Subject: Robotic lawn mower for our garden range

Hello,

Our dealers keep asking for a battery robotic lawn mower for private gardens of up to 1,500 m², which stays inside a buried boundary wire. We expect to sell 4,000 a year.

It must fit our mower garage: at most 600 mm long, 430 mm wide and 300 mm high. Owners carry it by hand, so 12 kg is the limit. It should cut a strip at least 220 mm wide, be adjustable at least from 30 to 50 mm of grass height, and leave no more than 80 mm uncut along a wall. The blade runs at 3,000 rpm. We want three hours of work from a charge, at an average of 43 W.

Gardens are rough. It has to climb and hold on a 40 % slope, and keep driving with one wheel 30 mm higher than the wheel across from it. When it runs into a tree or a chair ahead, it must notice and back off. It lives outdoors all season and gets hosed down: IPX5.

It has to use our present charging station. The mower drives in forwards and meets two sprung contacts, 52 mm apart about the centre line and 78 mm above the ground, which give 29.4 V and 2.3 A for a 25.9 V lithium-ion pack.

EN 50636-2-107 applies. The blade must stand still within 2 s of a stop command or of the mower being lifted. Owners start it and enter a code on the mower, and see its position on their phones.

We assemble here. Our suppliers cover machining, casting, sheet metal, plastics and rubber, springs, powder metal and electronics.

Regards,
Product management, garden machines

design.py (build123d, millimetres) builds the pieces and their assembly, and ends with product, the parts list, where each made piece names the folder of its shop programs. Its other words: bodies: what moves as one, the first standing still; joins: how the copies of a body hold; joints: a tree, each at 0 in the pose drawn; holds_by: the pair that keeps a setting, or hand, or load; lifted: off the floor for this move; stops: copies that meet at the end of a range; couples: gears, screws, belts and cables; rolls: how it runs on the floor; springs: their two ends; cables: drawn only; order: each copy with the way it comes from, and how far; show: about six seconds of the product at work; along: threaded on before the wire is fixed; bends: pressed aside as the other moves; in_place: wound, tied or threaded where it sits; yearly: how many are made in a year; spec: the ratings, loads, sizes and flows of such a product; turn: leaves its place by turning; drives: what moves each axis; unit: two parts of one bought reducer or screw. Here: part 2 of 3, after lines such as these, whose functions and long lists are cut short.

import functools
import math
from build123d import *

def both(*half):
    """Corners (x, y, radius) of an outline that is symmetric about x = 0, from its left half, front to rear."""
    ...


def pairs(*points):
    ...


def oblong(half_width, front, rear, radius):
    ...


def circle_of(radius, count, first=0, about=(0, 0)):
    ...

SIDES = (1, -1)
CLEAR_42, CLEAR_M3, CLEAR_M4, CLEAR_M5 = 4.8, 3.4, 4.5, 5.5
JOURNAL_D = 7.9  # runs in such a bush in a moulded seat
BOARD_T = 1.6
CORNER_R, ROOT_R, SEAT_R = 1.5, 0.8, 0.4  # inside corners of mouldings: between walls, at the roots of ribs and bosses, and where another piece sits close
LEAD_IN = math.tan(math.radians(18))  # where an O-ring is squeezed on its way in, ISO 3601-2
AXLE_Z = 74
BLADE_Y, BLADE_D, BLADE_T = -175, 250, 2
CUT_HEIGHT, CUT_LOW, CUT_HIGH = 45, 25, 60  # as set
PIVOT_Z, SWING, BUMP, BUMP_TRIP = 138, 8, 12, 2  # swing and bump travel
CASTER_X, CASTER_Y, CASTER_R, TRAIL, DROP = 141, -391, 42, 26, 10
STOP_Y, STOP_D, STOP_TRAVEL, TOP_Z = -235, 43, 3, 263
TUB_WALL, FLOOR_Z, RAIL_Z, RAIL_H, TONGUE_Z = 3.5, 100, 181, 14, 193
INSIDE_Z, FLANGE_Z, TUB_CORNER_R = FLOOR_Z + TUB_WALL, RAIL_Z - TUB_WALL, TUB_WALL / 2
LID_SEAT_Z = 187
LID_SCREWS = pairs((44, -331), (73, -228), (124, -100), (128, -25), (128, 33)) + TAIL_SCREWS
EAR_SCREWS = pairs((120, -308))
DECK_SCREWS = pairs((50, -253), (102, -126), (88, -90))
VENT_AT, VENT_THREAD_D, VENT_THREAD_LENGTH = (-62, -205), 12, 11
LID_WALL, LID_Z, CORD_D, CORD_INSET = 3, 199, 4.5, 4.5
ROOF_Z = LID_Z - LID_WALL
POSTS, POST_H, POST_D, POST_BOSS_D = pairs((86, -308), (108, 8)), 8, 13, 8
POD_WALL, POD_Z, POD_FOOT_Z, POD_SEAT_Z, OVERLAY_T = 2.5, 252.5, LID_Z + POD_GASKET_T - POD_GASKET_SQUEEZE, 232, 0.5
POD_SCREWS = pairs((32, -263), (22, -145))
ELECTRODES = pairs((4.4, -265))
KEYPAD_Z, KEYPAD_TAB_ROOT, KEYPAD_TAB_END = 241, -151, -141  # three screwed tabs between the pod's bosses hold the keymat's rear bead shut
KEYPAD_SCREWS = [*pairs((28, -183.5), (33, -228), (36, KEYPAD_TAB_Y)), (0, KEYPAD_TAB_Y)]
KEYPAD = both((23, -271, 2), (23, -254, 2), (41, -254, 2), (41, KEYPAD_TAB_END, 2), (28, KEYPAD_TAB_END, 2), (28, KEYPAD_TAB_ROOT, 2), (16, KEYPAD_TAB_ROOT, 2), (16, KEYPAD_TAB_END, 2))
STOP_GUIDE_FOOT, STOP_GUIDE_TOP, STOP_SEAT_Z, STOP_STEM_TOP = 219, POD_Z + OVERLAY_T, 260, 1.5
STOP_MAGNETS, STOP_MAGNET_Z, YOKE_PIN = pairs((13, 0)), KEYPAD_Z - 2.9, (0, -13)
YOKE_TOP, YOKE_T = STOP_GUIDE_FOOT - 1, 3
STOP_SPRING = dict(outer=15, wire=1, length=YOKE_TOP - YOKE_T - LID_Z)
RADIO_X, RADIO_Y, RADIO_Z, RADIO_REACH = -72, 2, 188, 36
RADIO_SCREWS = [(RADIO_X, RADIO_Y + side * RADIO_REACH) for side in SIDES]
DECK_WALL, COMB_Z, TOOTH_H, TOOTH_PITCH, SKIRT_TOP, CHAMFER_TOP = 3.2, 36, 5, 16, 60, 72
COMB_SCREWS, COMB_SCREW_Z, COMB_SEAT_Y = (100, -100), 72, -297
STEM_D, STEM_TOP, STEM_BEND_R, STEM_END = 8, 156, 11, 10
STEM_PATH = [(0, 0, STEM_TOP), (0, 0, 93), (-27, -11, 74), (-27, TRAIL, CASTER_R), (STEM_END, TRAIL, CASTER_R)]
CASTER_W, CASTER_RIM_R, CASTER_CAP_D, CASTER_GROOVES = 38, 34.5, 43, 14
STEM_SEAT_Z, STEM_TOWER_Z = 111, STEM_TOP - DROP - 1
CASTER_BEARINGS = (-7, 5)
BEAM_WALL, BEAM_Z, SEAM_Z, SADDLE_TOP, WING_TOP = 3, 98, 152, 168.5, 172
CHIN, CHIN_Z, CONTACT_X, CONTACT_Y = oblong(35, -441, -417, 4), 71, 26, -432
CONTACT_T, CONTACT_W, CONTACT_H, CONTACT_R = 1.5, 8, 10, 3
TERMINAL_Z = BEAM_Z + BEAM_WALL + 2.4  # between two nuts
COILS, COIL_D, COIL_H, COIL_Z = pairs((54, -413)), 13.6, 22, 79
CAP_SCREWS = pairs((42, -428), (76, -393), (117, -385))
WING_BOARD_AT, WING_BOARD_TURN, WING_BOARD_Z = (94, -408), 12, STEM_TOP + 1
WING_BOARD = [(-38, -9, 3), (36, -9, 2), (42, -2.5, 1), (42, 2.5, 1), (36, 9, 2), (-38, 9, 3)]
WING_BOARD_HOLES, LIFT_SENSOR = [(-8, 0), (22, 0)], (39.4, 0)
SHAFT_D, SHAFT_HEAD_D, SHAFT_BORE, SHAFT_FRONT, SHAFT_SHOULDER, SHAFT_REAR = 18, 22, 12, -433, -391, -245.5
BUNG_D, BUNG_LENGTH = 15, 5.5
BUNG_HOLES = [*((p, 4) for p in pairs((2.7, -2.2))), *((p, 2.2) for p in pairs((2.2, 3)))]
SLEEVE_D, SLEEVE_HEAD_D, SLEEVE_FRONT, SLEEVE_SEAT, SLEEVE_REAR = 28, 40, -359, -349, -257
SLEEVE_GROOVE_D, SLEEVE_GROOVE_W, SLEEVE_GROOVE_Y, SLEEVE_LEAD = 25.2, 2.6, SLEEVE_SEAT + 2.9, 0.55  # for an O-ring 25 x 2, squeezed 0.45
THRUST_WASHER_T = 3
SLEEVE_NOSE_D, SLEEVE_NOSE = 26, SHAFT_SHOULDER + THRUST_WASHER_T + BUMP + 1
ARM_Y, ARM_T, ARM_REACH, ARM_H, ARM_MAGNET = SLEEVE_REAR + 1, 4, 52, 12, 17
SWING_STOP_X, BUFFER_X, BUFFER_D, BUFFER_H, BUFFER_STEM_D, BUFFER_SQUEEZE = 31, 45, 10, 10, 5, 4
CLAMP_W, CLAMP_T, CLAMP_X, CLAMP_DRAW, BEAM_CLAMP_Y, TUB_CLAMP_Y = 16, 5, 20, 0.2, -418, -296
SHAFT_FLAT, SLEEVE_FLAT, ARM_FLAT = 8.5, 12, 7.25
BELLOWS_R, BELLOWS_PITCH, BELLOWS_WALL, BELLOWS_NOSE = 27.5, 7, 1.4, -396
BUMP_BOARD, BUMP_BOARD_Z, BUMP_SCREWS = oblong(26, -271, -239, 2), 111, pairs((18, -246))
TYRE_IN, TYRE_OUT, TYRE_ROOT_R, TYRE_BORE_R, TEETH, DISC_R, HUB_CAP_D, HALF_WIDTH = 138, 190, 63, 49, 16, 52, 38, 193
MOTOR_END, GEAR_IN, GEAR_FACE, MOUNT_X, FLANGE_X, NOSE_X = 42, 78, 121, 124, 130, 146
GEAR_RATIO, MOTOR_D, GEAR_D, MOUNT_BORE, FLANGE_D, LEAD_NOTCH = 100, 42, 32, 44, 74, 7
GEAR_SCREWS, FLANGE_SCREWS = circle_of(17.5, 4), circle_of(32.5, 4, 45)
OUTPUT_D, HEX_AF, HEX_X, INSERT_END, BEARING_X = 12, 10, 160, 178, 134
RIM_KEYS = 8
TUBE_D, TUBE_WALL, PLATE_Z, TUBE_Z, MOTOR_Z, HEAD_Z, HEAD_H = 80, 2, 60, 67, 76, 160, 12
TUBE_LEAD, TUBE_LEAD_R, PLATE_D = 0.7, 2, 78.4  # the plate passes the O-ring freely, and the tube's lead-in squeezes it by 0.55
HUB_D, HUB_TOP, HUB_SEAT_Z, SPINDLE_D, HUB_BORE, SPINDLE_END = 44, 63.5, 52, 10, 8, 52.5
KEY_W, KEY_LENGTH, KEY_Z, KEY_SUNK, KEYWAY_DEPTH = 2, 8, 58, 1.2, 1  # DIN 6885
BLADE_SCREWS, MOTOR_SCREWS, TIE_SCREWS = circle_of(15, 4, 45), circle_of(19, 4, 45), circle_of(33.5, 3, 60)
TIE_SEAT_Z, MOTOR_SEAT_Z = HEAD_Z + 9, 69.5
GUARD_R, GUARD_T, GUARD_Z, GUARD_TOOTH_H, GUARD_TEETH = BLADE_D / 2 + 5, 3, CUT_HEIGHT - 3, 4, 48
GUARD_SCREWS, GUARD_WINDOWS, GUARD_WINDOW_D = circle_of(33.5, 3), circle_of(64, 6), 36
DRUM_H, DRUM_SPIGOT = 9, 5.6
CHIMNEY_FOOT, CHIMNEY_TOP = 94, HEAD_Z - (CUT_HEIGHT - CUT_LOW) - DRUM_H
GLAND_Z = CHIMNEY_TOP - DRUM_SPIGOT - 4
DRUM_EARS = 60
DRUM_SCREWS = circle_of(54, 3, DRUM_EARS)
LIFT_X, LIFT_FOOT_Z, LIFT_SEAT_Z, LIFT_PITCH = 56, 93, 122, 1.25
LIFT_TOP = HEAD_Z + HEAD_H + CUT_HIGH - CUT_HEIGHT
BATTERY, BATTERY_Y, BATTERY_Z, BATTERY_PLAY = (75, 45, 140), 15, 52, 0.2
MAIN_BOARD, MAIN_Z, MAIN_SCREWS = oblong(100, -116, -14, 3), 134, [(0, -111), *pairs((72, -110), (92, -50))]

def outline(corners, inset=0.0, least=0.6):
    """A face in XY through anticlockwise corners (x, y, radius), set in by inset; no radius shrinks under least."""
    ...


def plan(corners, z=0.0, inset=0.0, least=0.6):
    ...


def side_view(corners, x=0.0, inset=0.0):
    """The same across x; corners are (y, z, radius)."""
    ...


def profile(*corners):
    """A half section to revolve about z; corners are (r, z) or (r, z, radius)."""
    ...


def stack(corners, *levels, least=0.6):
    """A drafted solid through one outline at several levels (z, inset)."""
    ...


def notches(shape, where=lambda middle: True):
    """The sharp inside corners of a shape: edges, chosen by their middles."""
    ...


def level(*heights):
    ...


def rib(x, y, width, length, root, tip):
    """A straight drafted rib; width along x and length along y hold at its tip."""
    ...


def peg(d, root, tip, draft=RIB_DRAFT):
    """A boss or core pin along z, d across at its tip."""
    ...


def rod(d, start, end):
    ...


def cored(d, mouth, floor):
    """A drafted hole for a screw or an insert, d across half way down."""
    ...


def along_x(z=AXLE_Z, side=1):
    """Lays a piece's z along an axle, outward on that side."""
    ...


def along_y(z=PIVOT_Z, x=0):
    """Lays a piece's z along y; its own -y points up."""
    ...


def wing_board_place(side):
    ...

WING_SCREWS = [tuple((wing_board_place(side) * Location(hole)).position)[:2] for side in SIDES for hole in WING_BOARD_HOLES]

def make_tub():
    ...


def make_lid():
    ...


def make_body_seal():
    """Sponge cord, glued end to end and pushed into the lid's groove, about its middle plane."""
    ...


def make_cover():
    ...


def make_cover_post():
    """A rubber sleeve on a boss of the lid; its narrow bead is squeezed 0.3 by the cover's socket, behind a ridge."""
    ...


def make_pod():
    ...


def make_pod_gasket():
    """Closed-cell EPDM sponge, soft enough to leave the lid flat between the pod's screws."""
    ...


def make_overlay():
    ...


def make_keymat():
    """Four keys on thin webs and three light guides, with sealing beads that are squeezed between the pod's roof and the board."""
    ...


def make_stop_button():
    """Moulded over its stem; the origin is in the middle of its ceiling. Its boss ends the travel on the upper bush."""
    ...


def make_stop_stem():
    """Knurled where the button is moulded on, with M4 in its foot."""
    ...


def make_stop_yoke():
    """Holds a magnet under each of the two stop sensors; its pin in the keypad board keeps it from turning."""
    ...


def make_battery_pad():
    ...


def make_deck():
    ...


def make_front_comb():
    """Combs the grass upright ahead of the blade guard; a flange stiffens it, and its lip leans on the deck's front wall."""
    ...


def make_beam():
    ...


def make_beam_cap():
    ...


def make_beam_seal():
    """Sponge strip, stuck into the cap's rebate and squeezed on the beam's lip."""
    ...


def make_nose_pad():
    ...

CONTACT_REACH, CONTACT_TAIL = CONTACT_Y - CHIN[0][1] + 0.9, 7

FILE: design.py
def make_charging_contact():
    """Lies under the chin and turns up in front of it; the origin is its screw hole, on the chin."""
    t, r = CONTACT_T, CONTACT_R
    section = [(-CONTACT_REACH - t, -t, r + t), (CONTACT_TAIL, -t, 0), (CONTACT_TAIL, 0, 0), (-CONTACT_REACH, 0, r), (-CONTACT_REACH, CONTACT_H, 0), (-CONTACT_REACH - t, CONTACT_H, 0)]
    with BuildPart() as contact:
        extrude(side_view(section, -CONTACT_W / 2), CONTACT_W, dir=(1, 0, 0))
        Hole(CLEAR_M3 / 2)
    return contact.part


def flat_for_clamp(y, height):
    return Solid.make_box(40, 10, CLAMP_W + 0.2, Plane((-20, -height - 10, y - CLAMP_W / 2 - 0.1)))


SHAFT_THREAD_D, SHAFT_STEP = 16, ARM_Y + ARM_T - 0.3


def make_pivot_shaft():
    """Hollow, along z, with a seat for the cable bung, a flat for the beam's clamp and two for the stop arm."""
    r, head, bore, end, bung = SHAFT_D / 2 - 0.02, SHAFT_HEAD_D / 2, SHAFT_BORE / 2, SHAFT_THREAD_D / 2, BUNG_D / 2
    with BuildPart() as shaft:
        revolve(profile((bore, SHAFT_FRONT + BUNG_LENGTH), (bung, SHAFT_FRONT + BUNG_LENGTH), (bung, SHAFT_FRONT + 0.5), (bung + 0.5, SHAFT_FRONT), (head - 0.6, SHAFT_FRONT), (head, SHAFT_FRONT + 0.6),
                        (head, SHAFT_SHOULDER), (r, SHAFT_SHOULDER), (r, SHAFT_STEP - 0.4), (r - 0.4, SHAFT_STEP), (end, SHAFT_STEP), (end, SHAFT_REAR - 0.8), (end - 0.8, SHAFT_REAR),
                        (bore + 0.4, SHAFT_REAR), (bore, SHAFT_REAR - 0.4)), Axis.Z)
        add(flat_for_clamp(BEAM_CLAMP_Y, SHAFT_FLAT), mode=Mode.SUBTRACT)
        with PolarLocations(0, 2):
            add(Solid.make_box(40, 10, 20, Plane((-20, ARM_FLAT, ARM_Y))), mode=Mode.SUBTRACT)
    return shaft.part


def make_cable_bung():
    """Seals the shaft's bore round its four leads, and takes their pull; they go in through slits, which the seat shuts."""
    r, half = BUNG_D / 2, BUNG_LENGTH / 2
    with BuildPart() as bung:
        revolve(profile((0, -half), (r - 0.1, -half), (r + 0.4, -1.2), (r + 0.4, 1.2), (r - 0.1, half), (0, half)), Axis.Z)
        for (x, y), d in BUNG_HOLES:
            with Locations(Location((x, y), math.degrees(math.atan2(y, x)))):
                Hole(d / 2)
                Box(r, 0.5, 2 * BUNG_LENGTH, align=(Align.MIN, Align.CENTER, Align.CENTER), mode=Mode.SUBTRACT)
    return bung.part


SLEEVE_BORE = 20


def make_pivot_sleeve():
    """Its nose carries the front bush inside the bumper's spring; the groove behind its head carries the O-ring."""
    r, head, nose, bore = SLEEVE_D / 2, SLEEVE_HEAD_D / 2, SLEEVE_NOSE_D / 2, SLEEVE_BORE / 2
    with BuildPart() as sleeve:
        revolve(profile((bore + 0.4, SLEEVE_NOSE), (nose - 0.5, SLEEVE_NOSE), (nose, SLEEVE_NOSE + 0.5), (nose, SLEEVE_FRONT), (head - 1, SLEEVE_FRONT), (head, SLEEVE_FRONT + 1), (head, SLEEVE_SEAT), (r, SLEEVE_SEAT),
                        (r, SLEEVE_REAR - 1), (r - 1, SLEEVE_REAR), (bore + 0.4, SLEEVE_REAR), (bore, SLEEVE_REAR - 0.4), (bore, SLEEVE_NOSE + 0.4)), Axis.Z)
        add(ring(SLEEVE_GROOVE_D, SLEEVE_D + 1, SLEEVE_GROOVE_Y - SLEEVE_GROOVE_W / 2, SLEEVE_GROOVE_Y + SLEEVE_GROOVE_W / 2), mode=Mode.SUBTRACT)
        add(flat_for_clamp(TUB_CLAMP_Y, SLEEVE_FLAT), mode=Mode.SUBTRACT)
    return sleeve.part


CLAMP_PLATE = oblong(CLAMP_X + 7, -CLAMP_W / 2, CLAMP_W / 2, 3)


def make_clamp_plate():
    with BuildPart() as plate:
        extrude(outline(CLAMP_PLATE), CLAMP_T)
        with Locations(*pairs((CLAMP_X, 0))):
            Hole(CLAMP_T / 2)
    return plate.part


STOP_ARM = both((10, -14, 5), (19, -ARM_H / 2, 3), (ARM_REACH, -ARM_H / 2, 1), (ARM_REACH, ARM_H / 2, 1), (17, ARM_H / 2, 3), (7, ARM_MAGNET + 6, 4))


def make_stop_arm():
    """Keyed on the shaft's flats; its wings end the swing and carry the buffers, and its tab carries the bump magnet."""
    with BuildPart() as arm:
        with BuildSketch():
            add(outline(STOP_ARM))
            with BuildSketch(mode=Mode.SUBTRACT):
                Circle(SHAFT_D / 2 + 0.1)
                Rectangle(20, 2 * ARM_FLAT + 0.2, mode=Mode.INTERSECT)
            with Locations((0, ARM_MAGNET)):
                Circle(3.1, mode=Mode.SUBTRACT)
            with Locations(*pairs((BUFFER_X, 0))):
                Circle(BUFFER_STEM_D / 2, mode=Mode.SUBTRACT)
        extrude(amount=ARM_T)
    return arm.part


def bellows_line(inset):
    """Half section (r, z) of the bellows, from the cuff on the sleeve to the lip on the shaft, inset from the outside."""
    cuff, lip, w = SLEEVE_HEAD_D / 2 - 0.2 + BELLOWS_WALL, SHAFT_HEAD_D / 2 - 0.5 + BELLOWS_WALL, inset
    line = [(cuff - w, SLEEVE_SEAT - 1.5)]
    for k in range(5):
        z = SLEEVE_FRONT + 2 - k * BELLOWS_PITCH
        line += [(cuff - w, z - 0.5 - 0.8 * w), (BELLOWS_R - w, z - 2 - 0.8 * w), (BELLOWS_R - w, z - 5.6 + 0.8 * w), (cuff - w, z - 7.1 + 0.8 * w)]
    return line[:-1] + [(cuff - 0.2 * w, BELLOWS_NOSE + 3.4 + w), (lip - w, BELLOWS_NOSE + 3 + w), (lip - w, BELLOWS_NOSE)]


def make_bellows():
    with BuildPart() as bellows:
        revolve(profile(*reversed(bellows_line(0)), *bellows_line(BELLOWS_WALL)), Axis.Z)
    return bellows.part


def spring_tube(outer, wire, length):
    """The room that a coil spring takes as fitted."""
    with BuildPart() as spring:
        add(rod(outer, 0, length))
        Hole(outer / 2 - wire)
    return spring.part


BUMPER_SPRING = dict(outer=31, wire=1.8, length=SLEEVE_FRONT - SHAFT_SHOULDER - THRUST_WASHER_T)


def make_bumper_spring():
    return spring_tube(**BUMPER_SPRING)


def make_stop_spring():
    return spring_tube(**STOP_SPRING)


# ---- Casters


def stem_path(side):
    return [Vector(side * x, y, z) for x, y, z in STEM_PATH]


def caster_stem(side):
    path = stem_path(side)
    with BuildPart() as stem:
        with BuildLine() as line:
            FilletPolyline(*path, radius=STEM_BEND_R)
        with BuildSketch(Plane(path[0])):
            Circle(STEM_D / 2)
        sweep(path=line.line)
        with Locations(Plane(path[0]), Plane(path[-1], z_dir=(side, 0, 0))):
            add([rod(4, 0, -10), rod(3.3, 0, -13)], mode=Mode.SUBTRACT)  # M4
    return stem.part


def make_left_caster_stem():
    return caster_stem(1)


def make_right_caster_stem():
    return caster_stem(-1)


CASTER_WEB = CASTER_BEARINGS[1] + 5
WELL_CORNER_R = 1.2  # round the foot of a wheel's cap


def tread_keys():
    return [rib(CASTER_RIM_R, 0, 2.2, 2.4, CASTER_W / 2, 8 - CASTER_W / 2).rotate(Axis.Z, 30 + 60 * k) for k in range(6)]


def make_caster_hub():
    """Along z, open on the inner side, with two seats for 688 bearings under the cap."""
    half, rim, well, (low, high) = CASTER_W / 2, CASTER_RIM_R, CASTER_CAP_D / 2 + 0.8, CASTER_BEARINGS
    seat = 7.97
    with BuildPart() as hub:
        revolve(profile((seat, low - 0.5), (11, low - 0.5), (11.3, CASTER_WEB - 3, CORNER_R), (well + 2.6, CASTER_WEB - 3, WELL_CORNER_R + 3), (well + 2.8, half - 3, CORNER_R), (rim - 3.2, half - 3, CORNER_R),
                        (rim - 2.7, -half), (rim - 0.5, -half), (rim, half), (well, half, 0.5), (well - 0.2, CASTER_WEB, WELL_CORNER_R), (seat, CASTER_WEB), (seat, high), (6.8, high), (6.9, low + 5), (seat, low + 5)), Axis.Z)
        with PolarLocations(0, 6):
            add([rib(18.4, 0, 16, 1.6, CASTER_WEB - 2, low + 1), rib(28, 0, 8.6, 1.6, half - 2, low + 1)])
        add(tread_keys())
    return hub.part


def make_caster_tyre():
    half, rim = CASTER_W / 2, CASTER_RIM_R
    with BuildPart() as tyre:
        with BuildSketch(Plane.XZ):
            with BuildLine():
                ThreePointArc((CASTER_R - 4.5, -half), (CASTER_R, 0), (CASTER_R - 4.5, half))
                Polyline((CASTER_R - 4.5, half), (rim, half), (rim - 0.5, -half), (CASTER_R - 4.5, -half))
            make_face()
        revolve(axis=Axis.Z)
        fillet(tyre.edges().filter_by(GeomType.CIRCLE).filter_by(lambda e: abs(e.radius - CASTER_R + 4.5) < 0.01), 2)
        add(tread_keys(), mode=Mode.SUBTRACT)
        for side in SIDES:  # two staggered rows of grooves
            groove = profile((CASTER_R - 2, side * 1.5), (CASTER_R + 1, side * 1), (CASTER_R + 1, side * (half + 1)), (CASTER_R - 4.4, side * (half + 1)), (CASTER_R - 2.6, side * 9))
            with PolarLocations(0, CASTER_GROOVES, side * 90 / CASTER_GROOVES):
                add(Solid.extrude(groove.moved(Location((0, -1.1, 0))), (0, 2.2, 0)), mode=Mode.SUBTRACT)
    return tyre.part


CAP_BEAD, CAP_BEAD_Z = 1, 1.9


def round_cap(d, face, height):
    """A soft cap along z whose ring bead is 0.8 over its well; two flats in the bead let the air out."""
    r, rim = d / 2, face - height
    with BuildPart() as cap:
        revolve(profile((r - 1, rim), (r, rim), (r + CAP_BEAD, rim + CAP_BEAD_Z - 0.5), (r + CAP_BEAD, rim + CAP_BEAD_Z + 0.5), (r - 0.2, rim + 2 * CAP_BEAD_Z), (r - 1, rim + 2 * CAP_BEAD_Z)), Axis.Z)
        with Locations((0, 0, rim)):
            Box(2 * d, d + 0.4, 2 * height, mode=Mode.INTERSECT)
        revolve(profile((0, face - 2), (r - 2, face - 2), (r - 1.85, rim), (r - 0.05, rim), (r - 0.15, face, 1), (0, face)), Axis.Z)
    return cap.part


def make_caster_cap():
    return round_cap(CASTER_CAP_D, CASTER_W / 2 + 0.5, CASTER_W / 2 + 0.5 - CASTER_WEB)


# ---- Wheel drives, along z

FLANGE_SPIGOT, FLANGE_NOSE_D, FLANGE_BORE, BEARING_D = MOUNT_BORE - 0.2, 29, 20, 24


def make_drive_flange():
    """Joins the gearmotor to the tub. Its bore takes the gearbox's pilot of 20 h7, in line with the output bearing and lip seal."""
    r, nose, spigot, seat = FLANGE_D / 2, FLANGE_NOSE_D / 2, FLANGE_SPIGOT / 2, BEARING_D / 2
    with BuildPart() as flange:
        revolve(profile((FLANGE_BORE / 2, GEAR_FACE + 0.5), (FLANGE_BORE / 2 + 0.5, GEAR_FACE), (spigot - 0.5, GEAR_FACE), (spigot, GEAR_FACE + 0.5), (spigot, MOUNT_X), (r, MOUNT_X), (r, FLANGE_X - 0.5), (r - 0.5, FLANGE_X), (nose, FLANGE_X),
                        (nose, NOSE_X - 0.5), (nose - 0.5, NOSE_X), (seat + 0.5, NOSE_X), (seat, NOSE_X - 0.5), (seat, BEARING_X), (FLANGE_BORE / 2, BEARING_X)), Axis.Z)
        for points, d in ((GEAR_SCREWS, CLEAR_M3), (FLANGE_SCREWS, CLEAR_M4)):
            with Locations(*points):
                add(rod(d, GEAR_FACE - 1, FLANGE_X + 1), mode=Mode.SUBTRACT)
    return flange.part


INSERT_AF, INSERT_FLANGE_D, INSERT_FLANGE_T = 17, 24, 3


def hexagon(across_flats, radius=0):
    return [(x, y, radius) for x, y in circle_of(across_flats / math.sqrt(3), 6)]


def make_wheel_insert():
    """Hexagon inside and outside, moulded into the wheel disc, which lies between its flange and the washer."""
    with BuildPart() as insert:
        add(rod(INSERT_FLANGE_D, 0, INSERT_FLANGE_T))
        extrude(outline(hexagon(INSERT_AF, 1.5)), INSERT_END - HEX_X)
        extrude(outline(hexagon(HEX_AF + 0.1, 0.6)), INSERT_END - HEX_X, mode=Mode.SUBTRACT)
    return insert.part


def rim_keys(grow=0.0):
    return [rib(TYRE_BORE_R, 0, 3.6 + grow, 3 + grow, TYRE_OUT - 3, TYRE_IN + 6 - grow).rotate(Axis.Z, 360 * k / RIM_KEYS) for k in range(RIM_KEYS)]


WELL_R, WELL_X = HUB_CAP_D / 2 + 0.8, INSERT_END


def make_wheel_disc():
    face, drum, foot = TYRE_OUT - 0.5, TYRE_BORE_R, HEX_X + INSERT_FLANGE_T
    with BuildPart() as disc:
        revolve(profile((0, foot), (12.3, foot), (12.6, WELL_X - 3, CORNER_R), (WELL_R + 2.7, WELL_X - 3, WELL_CORNER_R + 3), (WELL_R + 2.9, face - 2, CORNER_R), (drum - 3.2, face - 3.6, CORNER_R),
                        (drum - 2.6, TYRE_IN + 2), (drum - 0.3, TYRE_IN + 2), (drum + 0.3, face - 3, ROOT_R), (DISC_R, face - 3), (DISC_R - 0.1, face + 0.4, 1), (DISC_R - 3, face + 0.4, 1), (DISC_R - 4.5, face - 0.6, 2), (WELL_R + 7, face + 1, 6), (WELL_R + 3, HALF_WIDTH, 1.5),
                        (WELL_R, HALF_WIDTH, 0.6), (WELL_R - 0.2, WELL_X, WELL_CORNER_R), (0, WELL_X)), Axis.Z)
        add(rim_keys())
        with PolarLocations(0, 6, 30):
            add([rib(18, 0, 13, 1.8, WELL_X - 2, foot + 1), rib(34.5, 0, 26, 1.8, face - 1.5, foot + 1)])
        extrude(plan(hexagon(INSERT_AF, 1.5), HEX_X), INSERT_END - HEX_X, dir=(0, 0, 1), mode=Mode.SUBTRACT)
    with BuildPart() as about_insert, Locations((0, 0, -HEX_X)):
        add(disc.part)
    return about_insert.part


NOTCH_AT, NOTCH_W, NOTCH_DEPTH, RECESS_DEPTH = 13.8, 2.6, 3, 0.7


def tyre_tooth():
    """One bar of the tread, on the outer half: two pads, each with a shallow recess."""
    half, tip = (TYRE_OUT - TYRE_IN) / 2, AXLE_Z
    edge = [(55, -8.5, 0), (TYRE_ROOT_R - 1, -5.4, 6), (tip - 0.1, -3.3, 0), (tip - 0.1, 3.3, 0), (TYRE_ROOT_R - 1, 5.4, 6), (55, 8.5, 0)]
    with BuildPart() as tooth:
        extrude(outline(edge), half)
        with Locations((tip, 0, NOTCH_AT)):
            Box(2 * NOTCH_DEPTH, 14, NOTCH_W, mode=Mode.SUBTRACT)
        with Locations((tip, 0, 6.5), (tip, 0, 20.5)):
            Box(2 * RECESS_DEPTH, 3.6, 7.4, mode=Mode.SUBTRACT)
    return tooth.part


def make_tyre():
    middle, half, bore = (TYRE_IN + TYRE_OUT) / 2, (TYRE_OUT - TYRE_IN) / 2, TYRE_BORE_R - 1.1
    with BuildPart() as tyre:
        revolve(profile((bore - 0.3, TYRE_IN), (57.5, TYRE_IN), (TYRE_ROOT_R, TYRE_IN + 8, 12), (TYRE_ROOT_R, TYRE_OUT - 8, 12), (57.5, TYRE_OUT), (DISC_R + 0.5, TYRE_OUT), (DISC_R + 0.4, TYRE_OUT - 3.5), (bore + 0.3, TYRE_OUT - 3.5)), Axis.Z)
        with Locations((0, 0, middle)):
            with PolarLocations(0, TEETH):
                add(tyre_tooth())
            with PolarLocations(0, TEETH, 180 / TEETH):
                add(tyre_tooth(), rotation=(180, 0, 0))
        add(rim_keys(0.2), mode=Mode.SUBTRACT)
    return tyre.part


def make_hub_cap():
    return round_cap(HUB_CAP_D, HALF_WIDTH, HALF_WIDTH - WELL_X)


# ---- Blade and its carrier, about the blade's axis

BLADE_TIP_W, BLADE_WAIST, BLADE_BORE, BEVEL, BLADE_LAND, EDGE_LENGTH = 16, 44, 17.2, 25, 0.3, 55
BLADE_REACH = round(math.sqrt((BLADE_D / 2) ** 2 - (BLADE_TIP_W / 2) ** 2), 1)
BLADE_ARM = [(BLADE_REACH, -BLADE_TIP_W / 2, 0), (BLADE_REACH, BLADE_TIP_W / 2, 0), (BLADE_WAIST / 1.5, BLADE_WAIST / 1.5, 12)]
BLADE = [(*tuple(Vector(x, y).rotate(Axis.Z, 90 * k))[:2], r) for k in range(4) for x, y, r in BLADE_ARM]


def blade_edges():
    """The leading edge of each arm, from beyond its tip inward."""
    tips = [(Vector(BLADE[3 * k + 1][:2]), Vector(BLADE[3 * k + 2][:2])) for k in range(4)]
    return [(tip - (root - tip).normalized() * 3, tip + (root - tip).normalized() * EDGE_LENGTH) for tip, root in tips]


def make_blade():
    land, run = BLADE_LAND, (BLADE_T + 1) / math.tan(math.radians(BEVEL))
    with BuildPart() as blade:
        extrude(outline(BLADE), BLADE_T)
        Hole(BLADE_BORE / 2)
        with Locations(*BLADE_SCREWS):
            Hole(CLEAR_M5 / 2)
        for start, end in blade_edges():
            way = (end - start).normalized()
            bevel = outline([(-1, land, 0), (0, land, 0), (run, land + BLADE_T + 1, 0), (-1, land + BLADE_T + 1, 0)])
            extrude(bevel.moved(Plane(start, x_dir=(-way.Y, way.X, 0), z_dir=way).location), (end - start).length, dir=way, mode=Mode.SUBTRACT)
    return blade.part


HUB_Z, HUB_SPIGOT_D, HUB_RECESS_D = CUT_HEIGHT + BLADE_T, 17, 13


def make_blade_hub():
    """Keyed on the spindle, and clamped against its shoulder by the end screw."""
    r, spigot, recess, bore = HUB_D / 2, HUB_SPIGOT_D / 2, HUB_RECESS_D / 2, HUB_BORE / 2
    with BuildPart() as hub:
        revolve(profile((recess, CUT_HEIGHT), (spigot - 0.4, CUT_HEIGHT), (spigot, CUT_HEIGHT + 0.4), (spigot, HUB_Z), (r, HUB_Z), (r, HUB_TOP - 0.5), (r - 0.5, HUB_TOP), (bore, HUB_TOP),
                        (bore, HUB_SEAT_Z), (recess, HUB_SEAT_Z)), Axis.Z)
        with Locations(*BLADE_SCREWS):
            add(rod(5, HUB_Z - 1, HUB_TOP + 1), mode=Mode.SUBTRACT)  # M5
        with Locations((0, 0, HUB_SEAT_Z)):
            Box(bore + KEYWAY_DEPTH, KEY_W, HUB_TOP - HUB_SEAT_Z, align=(Align.MIN, Align.CENTER, Align.MIN), mode=Mode.SUBTRACT)
    return hub.part


def make_blade_guard():
    """Rises and falls with the blade. Its rim ends 3 under the blade, with teeth below that; the height key goes through a window."""
    r, plate, top, under, tips = GUARD_R, PLATE_D / 2, PLATE_Z, PLATE_Z - GUARD_T, GUARD_Z - GUARD_TOOTH_H
    rim, collar = r + GUARD_T, TUBE_Z
    with BuildPart() as guard:
        revolve(profile((HUB_D / 2 + 2.5, under), (r - 6, under, 4), (r, under - 8, 4), (r + 0.15, GUARD_Z), (r + 0.4, tips), (rim - 0.3, tips), (rim, GUARD_Z), (rim - 0.2, under - 7, 7), (r - 4.5, top, 7),
                        (plate + 2.5, top, 1), (plate + 2.3, collar), (plate + 0.3, collar), (plate + 0.15, top), (HUB_D / 2 + 2.5, top)), Axis.Z)
        with PolarLocations(0, 6, 30):
            add(Solid.make_loft([plan([(plate + 1.5, -w, 0), (reach, -w, 0), (reach, w, 0), (plate + 1.5, w, 0)], z).outer_wire() for z, reach, w in ((top - 1, r - 9, 1), (collar - 0.5, plate + 45, 0.8))], ruled=True))
        with PolarLocations(r + GUARD_T / 2, GUARD_TEETH, 180 / GUARD_TEETH):
            add(stack(oblong(4, -3.5, 3.5, 0), (tips - 1, -1), (GUARD_Z, 0)), mode=Mode.SUBTRACT)
        for points, d in ((GUARD_SCREWS, CLEAR_M4), (GUARD_WINDOWS, GUARD_WINDOW_D)):
            with Locations(*points):
                add(rod(d, under - 1, top + 1), mode=Mode.SUBTRACT)
    return guard.part


LABYRINTH_D, LABYRINTH_Z, SEAL_D, MOTOR_PILOT = HUB_D + 3, HUB_TOP + 1.5, 18, (25, 2)


def make_motor_plate():
    """Closes the carrier tube and cools the motor; its recess and the hub form the grass labyrinth."""
    r, spigot = PLATE_D / 2, TUBE_D / 2 - TUBE_WALL - 0.05
    with BuildPart() as plate:
        revolve(profile((LABYRINTH_D / 2, PLATE_Z), (r - 1, PLATE_Z), (r, PLATE_Z + 1), (r, TUBE_Z), (spigot, TUBE_Z), (spigot, MOTOR_Z - 0.6), (spigot - 0.6, MOTOR_Z), (MOTOR_PILOT[0] / 2, MOTOR_Z),
                        (MOTOR_PILOT[0] / 2, MOTOR_Z - 3), (SEAL_D / 2, MOTOR_Z - 3), (SEAL_D / 2, LABYRINTH_Z), (LABYRINTH_D / 2, LABYRINTH_Z)), Axis.Z)
        with Locations(*MOTOR_SCREWS):
            add([rod(CLEAR_M4, PLATE_Z, MOTOR_Z + 1), rod(8, PLATE_Z, MOTOR_SEAT_Z)], mode=Mode.SUBTRACT)
        with Locations(*TIE_SCREWS):
            add([rod(4, MOTOR_Z - 9, MOTOR_Z + 1), rod(3.3, MOTOR_Z - 12, MOTOR_Z)], mode=Mode.SUBTRACT)  # M4
        with Locations(*GUARD_SCREWS):
            add([rod(4, PLATE_Z - 1, PLATE_Z + 8), rod(3.3, PLATE_Z, PLATE_Z + 11)], mode=Mode.SUBTRACT)  # M4
    return plate.part


TICK_W, TICK_DEPTH = 0.5, 0.2
TICKS = [CHIMNEY_FOOT - DRUM_H + CUT_HEIGHT - height for height in range(CUT_LOW, CUT_HIGH + 1, 5)]


def make_carrier_tube():
    """Each end has a rounded lead-in for the O-ring and the drums. A ring for every 5 of cutting height is read at the lower drum's edge; in use none reaches the O-ring."""
    r, bore, lead = TUBE_D / 2, TUBE_D / 2 - TUBE_WALL, TUBE_LEAD / LEAD_IN
    with BuildPart() as tube:
        revolve(profile((bore, TUBE_Z), (r - TUBE_LEAD, TUBE_Z), (r, TUBE_Z + lead, TUBE_LEAD_R), (r, HEAD_Z - lead, TUBE_LEAD_R), (r - TUBE_LEAD, HEAD_Z), (bore, HEAD_Z)), Axis.Z)
        with Locations(*[(0, 0, z) for z in TICKS]):
            add(ring(TUBE_D - 2 * TICK_DEPTH, TUBE_D + 1, -TICK_W / 2, TICK_W / 2), mode=Mode.SUBTRACT)
    return tube.part


def make_carrier_head():
    """Caps the tube, and reaches out to the height screw with a brass nut."""
    top, r = HEAD_Z + HEAD_H, TUBE_D / 2
    edge = [(-r - 3, -r - 3, r + 2.5), (18, -r - 3, r), (LIFT_X + 12, -10, 9), (LIFT_X + 12, 10, 9), (18, r + 3, r), (-r - 3, r + 3, r + 2.5)]
    with BuildPart() as head:
        add(stack(edge, (HEAD_Z, 0), (top, 0.2)))
        add(stack(edge, (HEAD_Z + 3, 2.6), (top + 1, 2.4)), mode=Mode.SUBTRACT)
        fillet(notches(head.part), CORNER_R)
        add([rib(LIFT_X / 2 + 7, 0, LIFT_X - 24, 2.2, HEAD_Z + 1, top - 1), peg(2 * (r - TUBE_WALL) - 0.9, HEAD_Z + 1, HEAD_Z - 4)])
        add(peg(2 * (r - TUBE_WALL) - 5, HEAD_Z - 5, HEAD_Z), mode=Mode.SUBTRACT)
        fillet(notches(head.part, level(HEAD_Z)), SEAT_R)
        add(peg(40, HEAD_Z + 1, top - 1))
        add(peg(35.5, top, HEAD_Z - 1), mode=Mode.SUBTRACT)
        with Locations((LIFT_X, 0)):
            add(peg(15, HEAD_Z + 1, top))
            add([cored(8.95, top + 1, top - 10), rod(8.5, HEAD_Z - 1, top)], mode=Mode.SUBTRACT)
        with Locations(*TIE_SCREWS):
            add(peg(9, HEAD_Z + 1, TIE_SEAT_Z))
            add(rod(CLEAR_M4, HEAD_Z - 5, top), mode=Mode.SUBTRACT)
        fillet(notches(head.part, lambda p: p.Z > HEAD_Z + 2.5), ROOT_R)
    return head.part


def make_guide_drum():
    """One at each end of the tub's chimney guides the carrier tube; the upper one shuts the O-ring's gland. Six crush ribs centre its spigot. The origin is on its seat."""
    r = TUBE_D / 2 + 0.15
    with BuildPart() as drum:
        revolve(profile((r + 0.15, -DRUM_SPIGOT), (r + 1.8, -DRUM_SPIGOT), (r + 1.9, 0), (r + 6, 0), (r + 5.9, 3), (r + 3, 3), (r + 2.9, DRUM_H), (r + 0.6, DRUM_H), (r, DRUM_H - 0.6)), Axis.Z)
        with PolarLocations(r + 1.6, 6):
            add(peg(1.4, 1, 0.6 - DRUM_SPIGOT))
        with PolarLocations(0, 3, DRUM_EARS):
            add(stack([(43, -8, 0), (60, -6, 5), (60, 6, 5), (43, 8, 0)], (0, 0), (3, 0.1)))
        with Locations(*DRUM_SCREWS):
            Hole(CLEAR_42 / 2)
    return drum.part


LIFT_COLLAR_D, LIFT_COLLAR_Z, LIFT_END, LIFT_KEY, LIFT_KEY_DEPTH = 13, (LIFT_SEAT_Z + 1, LIFT_SEAT_Z + 4), LIFT_FOOT_Z - 10, 4, 6


def make_height_screw():
    """M8 above its collar, with M4 in that end; below it a journal, with a socket for an ISO 2936 hexagon key of 4."""
    r, collar, (low, high) = JOURNAL_D / 2, LIFT_COLLAR_D / 2, LIFT_COLLAR_Z
    with BuildPart() as screw:
        revolve(profile((0, LIFT_END), (r - 0.5, LIFT_END), (r, LIFT_END + 0.5), (r, low), (collar, low), (collar, high), (4, high), (4, LIFT_TOP - 0.9), (3.1, LIFT_TOP), (0, LIFT_TOP)), Axis.Z)
        extrude(plan(hexagon(LIFT_KEY + 0.05), LIFT_END), LIFT_KEY_DEPTH, dir=(0, 0, 1), mode=Mode.SUBTRACT)
        add([rod(LIFT_KEY, LIFT_END, LIFT_END + LIFT_KEY_DEPTH + 2), rod(4, LIFT_TOP + 1, LIFT_TOP - 9), rod(3.3, LIFT_TOP, LIFT_TOP - 12)], mode=Mode.SUBTRACT)
    return screw.part


# ---- Circuit boards, bare


def bare_board(corners, holes):
    with BuildPart() as board:
        extrude(outline(corners), BOARD_T)
        for at, d in holes:
            with Locations(at):
                Hole(d / 2)
    return board.part


MAIN_HOLES = [(p, 3.2) for p in MAIN_SCREWS]
KEYPAD_HOLES = [*((p, 3.2) for p in KEYPAD_SCREWS + ELECTRODES), ((YOKE_PIN[0], STOP_Y + YOKE_PIN[1]), 4), ((0, STOP_Y), 16.5)]
WING_HOLES = [(p, 3.2) for p in WING_BOARD_HOLES]
BUMP_HOLES = [(p, 3.2) for p in BUMP_SCREWS]


def make_main_board():
    return bare_board(MAIN_BOARD, MAIN_HOLES)


def make_keypad_board():
    return bare_board(KEYPAD, KEYPAD_HOLES)


def make_wing_board():
    return bare_board(WING_BOARD, WING_HOLES)


def make_bump_board():
    return bare_board(BUMP_BOARD, BUMP_HOLES)


# ---- Bought parts


def turned(*corners):
    with BuildPart() as part:
        revolve(profile(*corners), Axis.Z)
    return part.part


def ring(bore, outside, start, end):
    return turned((bore / 2, start), (outside / 2, start), (outside / 2, end), (bore / 2, end))


def torus(bore, cord):
    with BuildPart() as part:
        Torus((bore + cord) / 2, cord / 2)
    return part.part


def tapping_screw(d, length):
    head, high = {2.9: (5.5, 2.4), 4.2: (8, 3.5)}[d]
    with BuildPart() as screw:
        revolve(profile((0, -length), (0.1 * d, -length), (d / 2, 0.8 * d - length), (d / 2, 0), (head / 2, 0), (head / 2, 0.55 * high), (0.33 * head, high), (0, high)), Axis.Z)
        with Locations((0, 0, high)), PolarLocations(0, 2, angular_range=180):
            Box(0.5 * head, 0.2 * d, high, mode=Mode.SUBTRACT)
    return screw.part


def socket_screw(d, length, head, key):
    """head: the corners (r, z) of its half section above the bearing face."""
    high = head[-1][1] if head else 0
    with BuildPart() as screw:
        revolve(profile((0, -length), (0.38 * d, -length), (d / 2, 0.12 * d - length), (d / 2, 0), *head, (0, high)), Axis.Z)
        extrude(plan(hexagon(key), high), 0.55 * (high or 0.7 * d), dir=(0, 0, -1), mode=Mode.SUBTRACT)
    return screw.part


def cap_screw(d, length):
    r, key = {3: (2.75, 2.5), 4: (3.5, 3), 5: (4.25, 4)}[d]
    return socket_screw(d, length, [(r, 0), (r, 0.9 * d), (0.9 * r, d)], key)


def button_screw(d, length):
    r, high = 0.95 * d, 0.55 * d
    return socket_screw(d, length, [(r, 0), (r, 0.15 * high), (0.9 * r, 0.4 * high), (0.42 * r, high)], {3: 2, 4: 2.5, 5: 3}[d])


def set_screw(d, length):
    return socket_screw(d, length, [], d / 2)


def hexagon_screw(d, length, across_flats, high):
    with BuildPart() as screw:
        revolve(profile((0, -length), (0.38 * d, -length), (d / 2, 0.12 * d - length), (d / 2, 0), (0, 0)), Axis.Z)
        extrude(outline(hexagon(across_flats)), high)
    return screw.part


def nut(d, across_flats, high):
    with BuildPart() as part:
        extrude(outline(hexagon(across_flats)), high)
        Hole(d / 2)
    return part.part


def lock_nut():
    """M3, with a nylon ring."""
    with BuildPart() as part:
        add([nut(3, 5.5, 2.4), turned((1.5, 2.4), (2.6, 2.4), (2.2, 4), (1.5, 4))])
    return part.part


def flanged_bush(bore, outside, flange, length):
    """The flange, 1 thick, stands on z = 0; the sleeve points down."""
    return turned((bore / 2 + 0.03, 1 - length), (outside / 2, 1 - length), (outside / 2, 0), (flange / 2, 0), (flange / 2, 1), (bore / 2 + 0.03, 1))

def lip_seal(bore, outside, width):
    r, far = bore / 2, outside / 2
    return turned((r, 0.5), (r + 1, 0.5), (r + 1.2, width - 1), (far - 1.2, width - 1), (far - 1.2, 0), (far, 0), (far, width), (r + 0.4, width), (r + 0.4, 2), (r, 1.5))


def make_stem_collar():
    with BuildPart() as collar:
        add(ring(STEM_D + 0.04, 16, 0, 8))
        with Locations(along_x(4)):
            add(rod(4, 0, 9), mode=Mode.SUBTRACT)
    return collar.part


def make_wheel_motor_stator():
    r = MOTOR_D / 2
    with BuildPart() as stator:
        revolve(profile((0, MOTOR_END), (r - 0.5, MOTOR_END), (r, MOTOR_END + 0.5), (r, GEAR_IN), (8, GEAR_IN), (8, GEAR_IN + 2), (2.55, GEAR_IN + 2), (2.55, GEAR_IN - 4), (12.5, GEAR_IN - 4), (12.5, MOTOR_END + 6),
                        (2.55, MOTOR_END + 6), (2.55, MOTOR_END + 2), (0, MOTOR_END + 2)), Axis.Z)
        with Locations(*GEAR_SCREWS[1::2]):
            add(rod(3.2, MOTOR_END - 1, GEAR_IN + 1), mode=Mode.SUBTRACT)
        with Locations((-r, 0, MOTOR_END)):  # the lead's notch, which lets it fold ahead through the tub's bore
            Box(2 * LEAD_NOTCH, 6.5, 2 * LEAD_NOTCH, mode=Mode.SUBTRACT)
    return stator.part


def make_wheel_motor_rotor():
    return turned((0, MOTOR_END + 2.5), (2.5, MOTOR_END + 2.5), (2.5, MOTOR_END + 7), (12, MOTOR_END + 7), (12, GEAR_IN - 5), (2.5, GEAR_IN - 5), (2.5, GEAR_IN + 11), (0, GEAR_IN + 11))


def make_gearbox_housing():
    r, wide, pilot, nose = GEAR_D / 2, MOTOR_D / 2, FLANGE_BORE / 2 - 0.01, GEAR_FACE + 3
    with BuildPart() as housing:
        revolve(profile((8.02, GEAR_IN), (wide, GEAR_IN), (wide, GEAR_IN + 7), (r, GEAR_IN + 7), (r, GEAR_FACE - 8), (wide, GEAR_FACE - 8), (wide, GEAR_FACE), (pilot, GEAR_FACE), (pilot, nose - 0.3), (pilot - 0.3, nose),
                        (OUTPUT_D / 2 + 0.05, nose), (OUTPUT_D / 2 + 0.05, GEAR_FACE - 10), (13.5, GEAR_FACE - 10), (13.5, GEAR_IN + 3), (8.02, GEAR_IN + 3)), Axis.Z)
        with Locations(*GEAR_SCREWS[1::2]):
            add(rod(3, GEAR_IN, GEAR_IN + 6), mode=Mode.SUBTRACT)
        with Locations(*GEAR_SCREWS):
            add(rod(3, GEAR_FACE - 7, GEAR_FACE), mode=Mode.SUBTRACT)
    return housing.part


def make_gearbox_output():
    """Its shaft of 12 f7 slides into the wheel bearing, so that no press force passes through the gears."""
    r = OUTPUT_D / 2 - 0.012
    with BuildPart() as output:
        revolve(profile((4.3, GEAR_IN + 4), (13, GEAR_IN + 4), (13, GEAR_FACE - 10.2), (r, GEAR_FACE - 10.2), (r, HEX_X), (0, HEX_X), (0, GEAR_IN + 11.5), (4.3, GEAR_IN + 11.5)), Axis.Z)
        extrude(plan(hexagon(HEX_AF, 1), HEX_X), INSERT_END - HEX_X - 0.5, dir=(0, 0, 1))
        add(rod(5, INSERT_END, HEX_X + 2), mode=Mode.SUBTRACT)
    return output.part


BLADE_MOTOR_D, BLADE_MOTOR_TOP = 57, MOTOR_Z + 64


def make_blade_motor_stator():
    r, top, pilot = BLADE_MOTOR_D / 2, BLADE_MOTOR_TOP, MOTOR_PILOT[0] / 2 - 0.03
    with BuildPart() as stator:
        revolve(profile((6, MOTOR_Z - MOTOR_PILOT[1]), (pilot, MOTOR_Z - MOTOR_PILOT[1]), (pilot, MOTOR_Z), (r, MOTOR_Z), (r, top - 2), (r - 2, top), (0, top), (0, top - 4), (11, top - 4), (11, top - 12),
                        (15, top - 12), (15, MOTOR_Z + 8), (11, MOTOR_Z + 8), (11, MOTOR_Z), (6, MOTOR_Z)), Axis.Z)
        with Locations(*MOTOR_SCREWS):
            add(rod(4, MOTOR_Z, MOTOR_Z + 8), mode=Mode.SUBTRACT)
    return stator.part


def make_hub_key():
    with BuildPart() as key:
        with BuildSketch(Plane.YZ.offset(HUB_BORE / 2 - KEY_SUNK)), Locations((0, KEY_Z)):
            SlotOverall(KEY_LENGTH, KEY_W - 0.02, 90)  # h9
        extrude(amount=KEY_W)
    return key.part


def make_blade_motor_rotor():
    r, end, top = SPINDLE_D / 2 - 0.01, HUB_BORE / 2 - 0.01, BLADE_MOTOR_TOP
    with BuildPart() as rotor:
        revolve(profile((0, SPINDLE_END), (end - 0.4, SPINDLE_END), (end, SPINDLE_END + 0.4), (end, HUB_TOP), (r, HUB_TOP), (r, MOTOR_Z + 6), (6.2, MOTOR_Z + 6), (6.2, MOTOR_Z + 10), (14.5, MOTOR_Z + 10), (14.5, top - 14),
                        (6.2, top - 14), (6.2, top - 10), (r, top - 10), (r, top - 4.5), (0, top - 4.5)), Axis.Z)
        add([make_hub_key(), rod(4, SPINDLE_END, SPINDLE_END + 12)], mode=Mode.SUBTRACT)
    return rotor.part


def make_buffer():
    """Its stem is pushed through a hole in the stop arm, and a barb holds it."""
    r, stem = BUFFER_D / 2, BUFFER_STEM_D / 2
    return turned((0, -ARM_T - 3), (stem - 0.8, -ARM_T - 3), (stem + 0.7, -ARM_T), (stem, -ARM_T), (stem, 0), (r, 0), (r, BUFFER_H, 1), (0, BUFFER_H))


def make_battery():
    with BuildPart() as battery:
        Box(*BATTERY, align=(Align.CENTER, Align.CENTER, Align.MIN))
        fillet(battery.edges(), 4)
    return battery.part


def make_radio_module():
    with BuildPart() as radio:
        extrude(outline(oblong(30, -24, 24, 3)), -11)
        extrude(outline(oblong(41, -5, 5, 4)), -2)
        with Locations(*pairs((RADIO_REACH, 0))):
            Hole(1.6)
    return radio.part


def make_vent():
    """M12 x 1.5; its membrane lets air through and keeps water out."""
    with BuildPart() as vent:
        extrude(outline(hexagon(17, 1)), -3)
        add([rod(15.8, -3, -8), rod(VENT_THREAD_D, 0, VENT_THREAD_LENGTH)])
        add(rod(7, -2, VENT_THREAD_LENGTH), mode=Mode.SUBTRACT)
    return vent.part


def make_caster_bearing_ring(outer):
    """One ring of a 688-2RS: the outer with its seals, or the inner with its balls."""
    with BuildPart() as race:
        add(ring(11, 16, 0, 5) if outer else ring(8, 10.6, 0, 5))
        with Locations((0, 0, 2.5)):
            Torus(6, 1.21 if outer else 1.19, mode=Mode.SUBTRACT if outer else Mode.ADD)
    return race.part


def make_ring_terminal():
    with BuildPart() as terminal:
        extrude(outline([(-3, -3.1, 2.5), (9, -2, 0), (9, 2, 0), (-3, 3.1, 2.5)]), 0.8)
        Hole(1.6)
    return terminal.part


def at(points, z, flip=False):
    """Places at a height; flip turns the piece over."""
    return [Location((x, y, z)) * Rotation(180 * flip, 0, 0) for x, y in points]


def up(z, flip=False):
    return at([(0, 0)], z, flip)[0]


if __name__ == "__main__":
    AXLES = [along_x(side=side) for side in SIDES]
    WHEELS = [axle * Rotation(0, 0, 11) for axle in AXLES]
    CASTERS = [Location(p) for p in pairs((CASTER_X, CASTER_Y))]
    CASTER_AXLES = [caster * Location((0, TRAIL)) * along_x(CASTER_R, side) for caster, side in zip(CASTERS, SIDES)]
    CARRIER, STOP, PIVOT = Location((0, BLADE_Y)), Location((0, STOP_Y)), along_y()
    LIFT = CARRIER * Location((LIFT_X, 0))
    COLLARS = [caster * up(STEM_SEAT_Z - 9) * Rotation(0, 0, -90) for caster in CASTERS] + [axle * up(CASTER_BEARINGS[0] - 9) for axle in CASTER_AXLES]
    DRUMS, LIFT_COLLAR = [CARRIER * up(CHIMNEY_TOP), CARRIER * up(CHIMNEY_FOOT, True)], LIFT * up(LIFT_FOOT_Z - 9)
    CONTACTS = pairs((CONTACT_X, CONTACT_Y))
    CLAMPS = [(TUB_CLAMP_Y, PIVOT_Z + SLEEVE_FLAT), (BEAM_CLAMP_Y, PIVOT_Z + SHAFT_FLAT)]

    long_screw, short_screw, board_screw = tapping_screw(4.2, 16), tapping_screw(4.2, 13), tapping_screw(2.9, 9.5)
    end_screw, washer_m4, stem_bush, pivot_bush = button_screw(4, 8), ring(4.3, 9, 0, 0.8), flanged_bush(8, 10, 15, 9), flanged_bush(SHAFT_D, SLEEVE_BORE, 26, 12)
    washer_m5, wide_washer = ring(5.3, 10, 0, 1), ring(4.3, 12, 0, 1)

    assembly = Compound(children=[
        make_tub(),  # Tub-1
        make_lid(),  # Lid-1
        up(ROOF_Z - 1.5) * make_body_seal(),  # Body seal-1
        *[p * part for part in [ring(4.3, 9, 0, 0.8)] for p in at(LID_SCREWS + EAR_SCREWS, LID_SEAT_Z + 3)],  # Sealing washer
        *[p * long_screw for p in at(LID_SCREWS + EAR_SCREWS, LID_SEAT_Z + 3.8)],  # Lid screw
        Location((*VENT_AT, FLOOR_Z)) * make_vent(),  # Vent-1
        Location((*VENT_AT, INSIDE_Z)) * nut(VENT_THREAD_D, 18, 6),  # Vent nut-1
        make_cover(),  # Cover-1
        *[p * part for part in [make_cover_post()] for p in at(POSTS, LID_Z)],  # Cover post
        *[p * washer_m5 for p in at(POSTS, LID_Z + POST_H)],  # Post washer
        *[p * short_screw for p in at(POSTS, LID_Z + POST_H + 1)],  # Post screw
        make_pod(),  # Keypad pod-1
        up(LID_Z) * make_pod_gasket(),  # Pod gasket-1
        *[p * long_screw for p in at(POD_SCREWS, POD_SEAT_Z - 3, True)],  # Pod screw
        up(POD_Z) * make_overlay(),  # Keypad overlay-1
        make_keymat(),  # Keymat-1
        up(KEYPAD_Z) * make_keypad_board(),  # Keypad board-1
        *[p * board_screw for p in at(KEYPAD_SCREWS, KEYPAD_Z, True)],  # Keypad screw
        *[p * part for part in [button_screw(3, 16)] for p in at(ELECTRODES, POD_Z)],  # Rain electrode
        *[p * part for part in [lock_nut()] for p in at(ELECTRODES, KEYPAD_Z, True)],  # Electrode nut
        *[STOP * p * stem_bush for p in (up(STOP_GUIDE_TOP), up(STOP_GUIDE_FOOT, True))],  # Stop bush
        STOP * up(STOP_GUIDE_TOP - 8.95) * torus(7.8, 1.2),  # Stop O-ring-1
        STOP * up(STOP_SEAT_Z) * make_stop_button(),  # Stop button-1
        STOP * up(STOP_SEAT_Z) * make_stop_stem(),  # Stop stem-1
        STOP * make_stop_yoke(),  # Stop yoke-1
        *[STOP * p * part for part in [rod(4, 0, 2)] for p in at(STOP_MAGNETS, STOP_MAGNET_Z)],  # Stop magnet
        STOP * up(YOKE_TOP - YOKE_T, True) * button_screw(4, 10),  # Stop screw, thread lock-1
        STOP * up(LID_Z) * make_stop_spring(),  # Stop spring-1
        Location((RADIO_X, RADIO_Y, RADIO_Z)) * Rotation(0, 0, 90) * make_radio_module(),  # Radio module-1
        *[p * board_screw for p in at(RADIO_SCREWS, RADIO_Z - 2, True)],  # Radio screw
        make_deck(),  # Deck-1
        *[p * long_screw for p in at(DECK_SCREWS, FLOOR_Z - DECK_WALL, True)],  # Deck screw
        make_front_comb(),  # Front comb-1
        *[along_y(COMB_SCREW_Z, x) * up(COMB_SEAT_Y - 3, True) * short_screw for x in COMB_SCREWS],  # Comb screw
        Location((0, BATTERY_Y, BATTERY_Z)) * make_battery(),  # Battery-1
        up(BATTERY_Z + BATTERY[2]) * make_battery_pad(),  # Battery pad-1
        up(MAIN_Z) * make_main_board(),  # Main board-1
        *[p * board_screw for p in at(MAIN_SCREWS, MAIN_Z + BOARD_T)],  # Main board screw
        up(BUMP_BOARD_Z) * make_bump_board(),  # Bump board-1
        *[p * board_screw for p in at(BUMP_SCREWS, BUMP_BOARD_Z + BOARD_T)],  # Bump board screw
        # wheel drives
        *[axle * part for part in [make_wheel_motor_stator()] for axle in AXLES],  # Wheel motor stator
        *[axle * part for part in [make_wheel_motor_rotor()] for axle in AXLES],  # Wheel motor rotor
        *[axle * p * part for part in [cap_screw(3, 40)] for axle in AXLES for p in at(GEAR_SCREWS[1::2], MOTOR_END, True)],  # Wheel motor screw, thread lock
        *[axle * part for part in [ring(5.03, 8.4, GEAR_IN + 4, GEAR_IN + 11)] for axle in AXLES],  # Gearbox sun
        *[axle * part for part in [make_gearbox_housing()] for axle in AXLES],  # Gearbox housing
        *[wheel * part for part in [make_gearbox_output()] for wheel in WHEELS],  # Gearbox output
        *[axle * part for part in [make_drive_flange()] for axle in AXLES],  # Drive flange
        *[axle * p * part for part in [cap_screw(3, 14)] for axle in AXLES for p in at(GEAR_SCREWS, FLANGE_X)],  # Gearbox screw, thread lock
        *[axle * up(BEARING_X) * part for part in [ring(16.3, 24, 0, 6)] for axle in AXLES],  # Wheel bearing outer ring
        *[axle * up(BEARING_X) * part for part in [ring(12, 15.8, 0, 6)] for axle in AXLES],  # Wheel bearing inner ring
        *[axle * up(BEARING_X + 6.5) * part for part in [lip_seal(OUTPUT_D, BEARING_D, 5)] for axle in AXLES],  # Wheel shaft seal
        *[axle * up(MOUNT_X - 0.75) * part for part in [torus(44, 2)] for axle in AXLES],  # Flange O-ring
        *[axle * p * part for part in [ring(4, 5, -8, 0)] for axle in AXLES for p in at(FLANGE_SCREWS, MOUNT_X)],  # Flange insert
        *[axle * p * part for part in [cap_screw(4, 14)] for axle in AXLES for p in at(FLANGE_SCREWS, FLANGE_X)],  # Flange screw, thread lock
        *[wheel * up(HEX_X) * part for part in [make_wheel_insert()] for wheel in WHEELS],  # Wheel insert
        *[wheel * up(HEX_X) * part for part in [make_wheel_disc()] for wheel in WHEELS],  # Wheel disc
        *[wheel * part for part in [make_tyre()] for wheel in WHEELS],  # Tyre
        *[wheel * up(INSERT_END) * part for part in [ring(5.3, 25, 0, 1.5)] for wheel in WHEELS],  # Wheel washer
        *[wheel * up(INSERT_END + 1.5) * part for part in [cap_screw(5, 14)] for wheel in WHEELS],  # Wheel screw, thread lock
        *[wheel * part for part in [make_hub_cap()] for wheel in WHEELS],  # Hub cap
        # blade and height adjustment
        CARRIER * up(GLAND_Z + 1.7) * torus(TUBE_D, 3),  # Carrier O-ring-1
        *[drum * part for part in [make_guide_drum()] for drum in DRUMS],  # Guide drum
        *[drum * p * short_screw for drum in DRUMS for p in at(DRUM_SCREWS, 3)],  # Drum screw
        CARRIER * make_motor_plate(),  # Motor plate-1
        CARRIER * make_carrier_tube(),  # Carrier tube-1
        CARRIER * make_carrier_head(),  # Carrier head-1
        *[CARRIER * p * part for part in [cap_screw(4, 100)] for p in at(TIE_SCREWS, TIE_SEAT_Z)],  # Tie screw, thread lock
        CARRIER * make_blade_motor_stator(),  # Blade motor stator-1
        CARRIER * make_blade_motor_rotor(),  # Blade motor rotor-1
        *[CARRIER * up(z) * part for part in [ring(SPINDLE_D, 22, 0, 6)] for z in (MOTOR_Z, BLADE_MOTOR_TOP - 10)],  # Blade motor bearing
        *[CARRIER * p * part for part in [cap_screw(4, 12)] for p in at(MOTOR_SCREWS, MOTOR_SEAT_Z, True)],  # Motor screw, thread lock
        CARRIER * up(LABYRINTH_Z + 5, True) * lip_seal(SPINDLE_D, SEAL_D, 5),  # Spindle seal-1
        CARRIER * make_blade_guard(),  # Blade guard-1
        *[CARRIER * p * washer_m4 for p in at(GUARD_SCREWS, PLATE_Z - GUARD_T, True)],  # Guard washer
        *[CARRIER * p * part for part in [button_screw(4, 10)] for p in at(GUARD_SCREWS, PLATE_Z - GUARD_T - 0.8, True)],  # Guard screw, thread lock
        CARRIER * make_hub_key(),  # Hub key-1
        CARRIER * make_blade_hub(),  # Blade hub-1
        CARRIER * up(HUB_SEAT_Z, True) * wide_washer,  # Hub washer-1
        CARRIER * up(HUB_SEAT_Z - 1, True) * button_screw(4, 10),  # Hub screw, thread lock-1
        CARRIER * up(CUT_HEIGHT) * make_blade(),  # Blade-1
        *[CARRIER * p * part for part in [button_screw(5, 12)] for p in at(BLADE_SCREWS, CUT_HEIGHT, True)],  # Blade screw, thread lock
        LIFT * make_height_screw(),  # Height screw-1
        LIFT * up(HEAD_Z + HEAD_H) * ring(8, 9, -10, 0),  # Height nut-1
        *[LIFT * p * stem_bush for p in (up(LIFT_SEAT_Z), up(LIFT_FOOT_Z, True))],  # Height screw bush
        LIFT * up(LIFT_FOOT_Z + 8.95) * torus(7.8, 1.3),  # Height screw O-ring-1
        LIFT_COLLAR * make_stem_collar(),  # Height collar-1
        LIFT_COLLAR * along_x(4) * up(JOURNAL_D / 2 + 4) * set_screw(4, 4),  # Height collar screw, thread lock-1
        LIFT * up(LIFT_TOP) * wide_washer,  # Height stop washer-1
        LIFT * up(LIFT_TOP + 1) * end_screw,  # Height stop screw, thread lock-1
        # front axle
        PIVOT * make_pivot_sleeve(),  # Pivot sleeve-1
        PIVOT * up(SLEEVE_GROOVE_Y) * torus(25, 2),  # Sleeve O-ring-1
        *[PIVOT * p * pivot_bush for p in (up(SLEEVE_NOSE, True), up(SLEEVE_REAR))],  # Pivot bush
        *[Location((0, y, z)) * part for part in [make_clamp_plate()] for y, z in CLAMPS],  # Clamp plate
        *[p * long_screw for y, z in CLAMPS for p in at(pairs((CLAMP_X, y)), z + CLAMP_T)],  # Clamp screw
        PIVOT * make_bellows(),  # Bellows-1
        PIVOT * ring(42.2, 44.2, SLEEVE_FRONT + 3.5, SLEEVE_FRONT + 7),  # Bellows clip-1
        PIVOT * up(SHAFT_SHOULDER) * ring(19, 34, 0, THRUST_WASHER_T),  # Thrust washer-1
        PIVOT * up(SHAFT_SHOULDER + THRUST_WASHER_T) * make_bumper_spring(),  # Bumper spring-1
        PIVOT * make_pivot_shaft(),  # Pivot shaft-1
        PIVOT * up(ARM_Y) * make_stop_arm(),  # Stop arm-1
        PIVOT * Location((0, ARM_MAGNET, ARM_Y + 0.5)) * rod(6, 0, 3),  # Bump magnet-1
        *[PIVOT * p * part for part in [make_buffer()] for p in at(pairs((BUFFER_X, 0)), ARM_Y + ARM_T)],  # Buffer
        PIVOT * up(ARM_Y + ARM_T) * ring(17, 26, 0, 1.5),  # Shaft lock washer-1
        PIVOT * up(ARM_Y + ARM_T + 1.5) * nut(SHAFT_THREAD_D, 22, 4),  # Shaft nut-1
        PIVOT * up(SHAFT_FRONT + BUNG_LENGTH / 2) * make_cable_bung(),  # Cable bung-1
        make_beam(),  # Front beam-1
        make_beam_cap(),  # Beam cap-1
        make_beam_seal(),  # Beam seal-1
        *[p * short_screw for p in at(CAP_SCREWS, SEAM_Z - 3, True)],  # Beam screw
        make_nose_pad(),  # Nose pad-1
        *[p * part for part in [make_charging_contact()] for p in at(CONTACTS, CHIN_Z)],  # Charging contact
        *[p * part for part in [hexagon_screw(3, 40, 5.5, 2)] for p in at(CONTACTS, CHIN_Z - CONTACT_T, True)],  # Contact screw
        *[p * Rotation(0, 0, 90 + 90 * side) * part for part in [make_ring_terminal()] for p, side in zip(at(CONTACTS, TERMINAL_Z), SIDES)],  # Ring terminal
        *[p * part for part in [nut(3, 5.5, 2.4)] for p in at(CONTACTS, BEAM_Z + BEAM_WALL) + at(CONTACTS, CHIN_Z)],  # Contact nut
        *[p * part for part in [lock_nut()] for p in at(CONTACTS, TERMINAL_Z + 0.8)],  # Terminal nut
        *[p * part for part in [rod(COIL_D, 0, COIL_H)] for p in at(COILS, COIL_Z)],  # Boundary coil
        *[wing_board_place(side) * part for part in [make_wing_board()] for side in SIDES],  # Wing board
        *[p * board_screw for p in at(WING_SCREWS, WING_BOARD_Z + BOARD_T)],  # Wing board screw
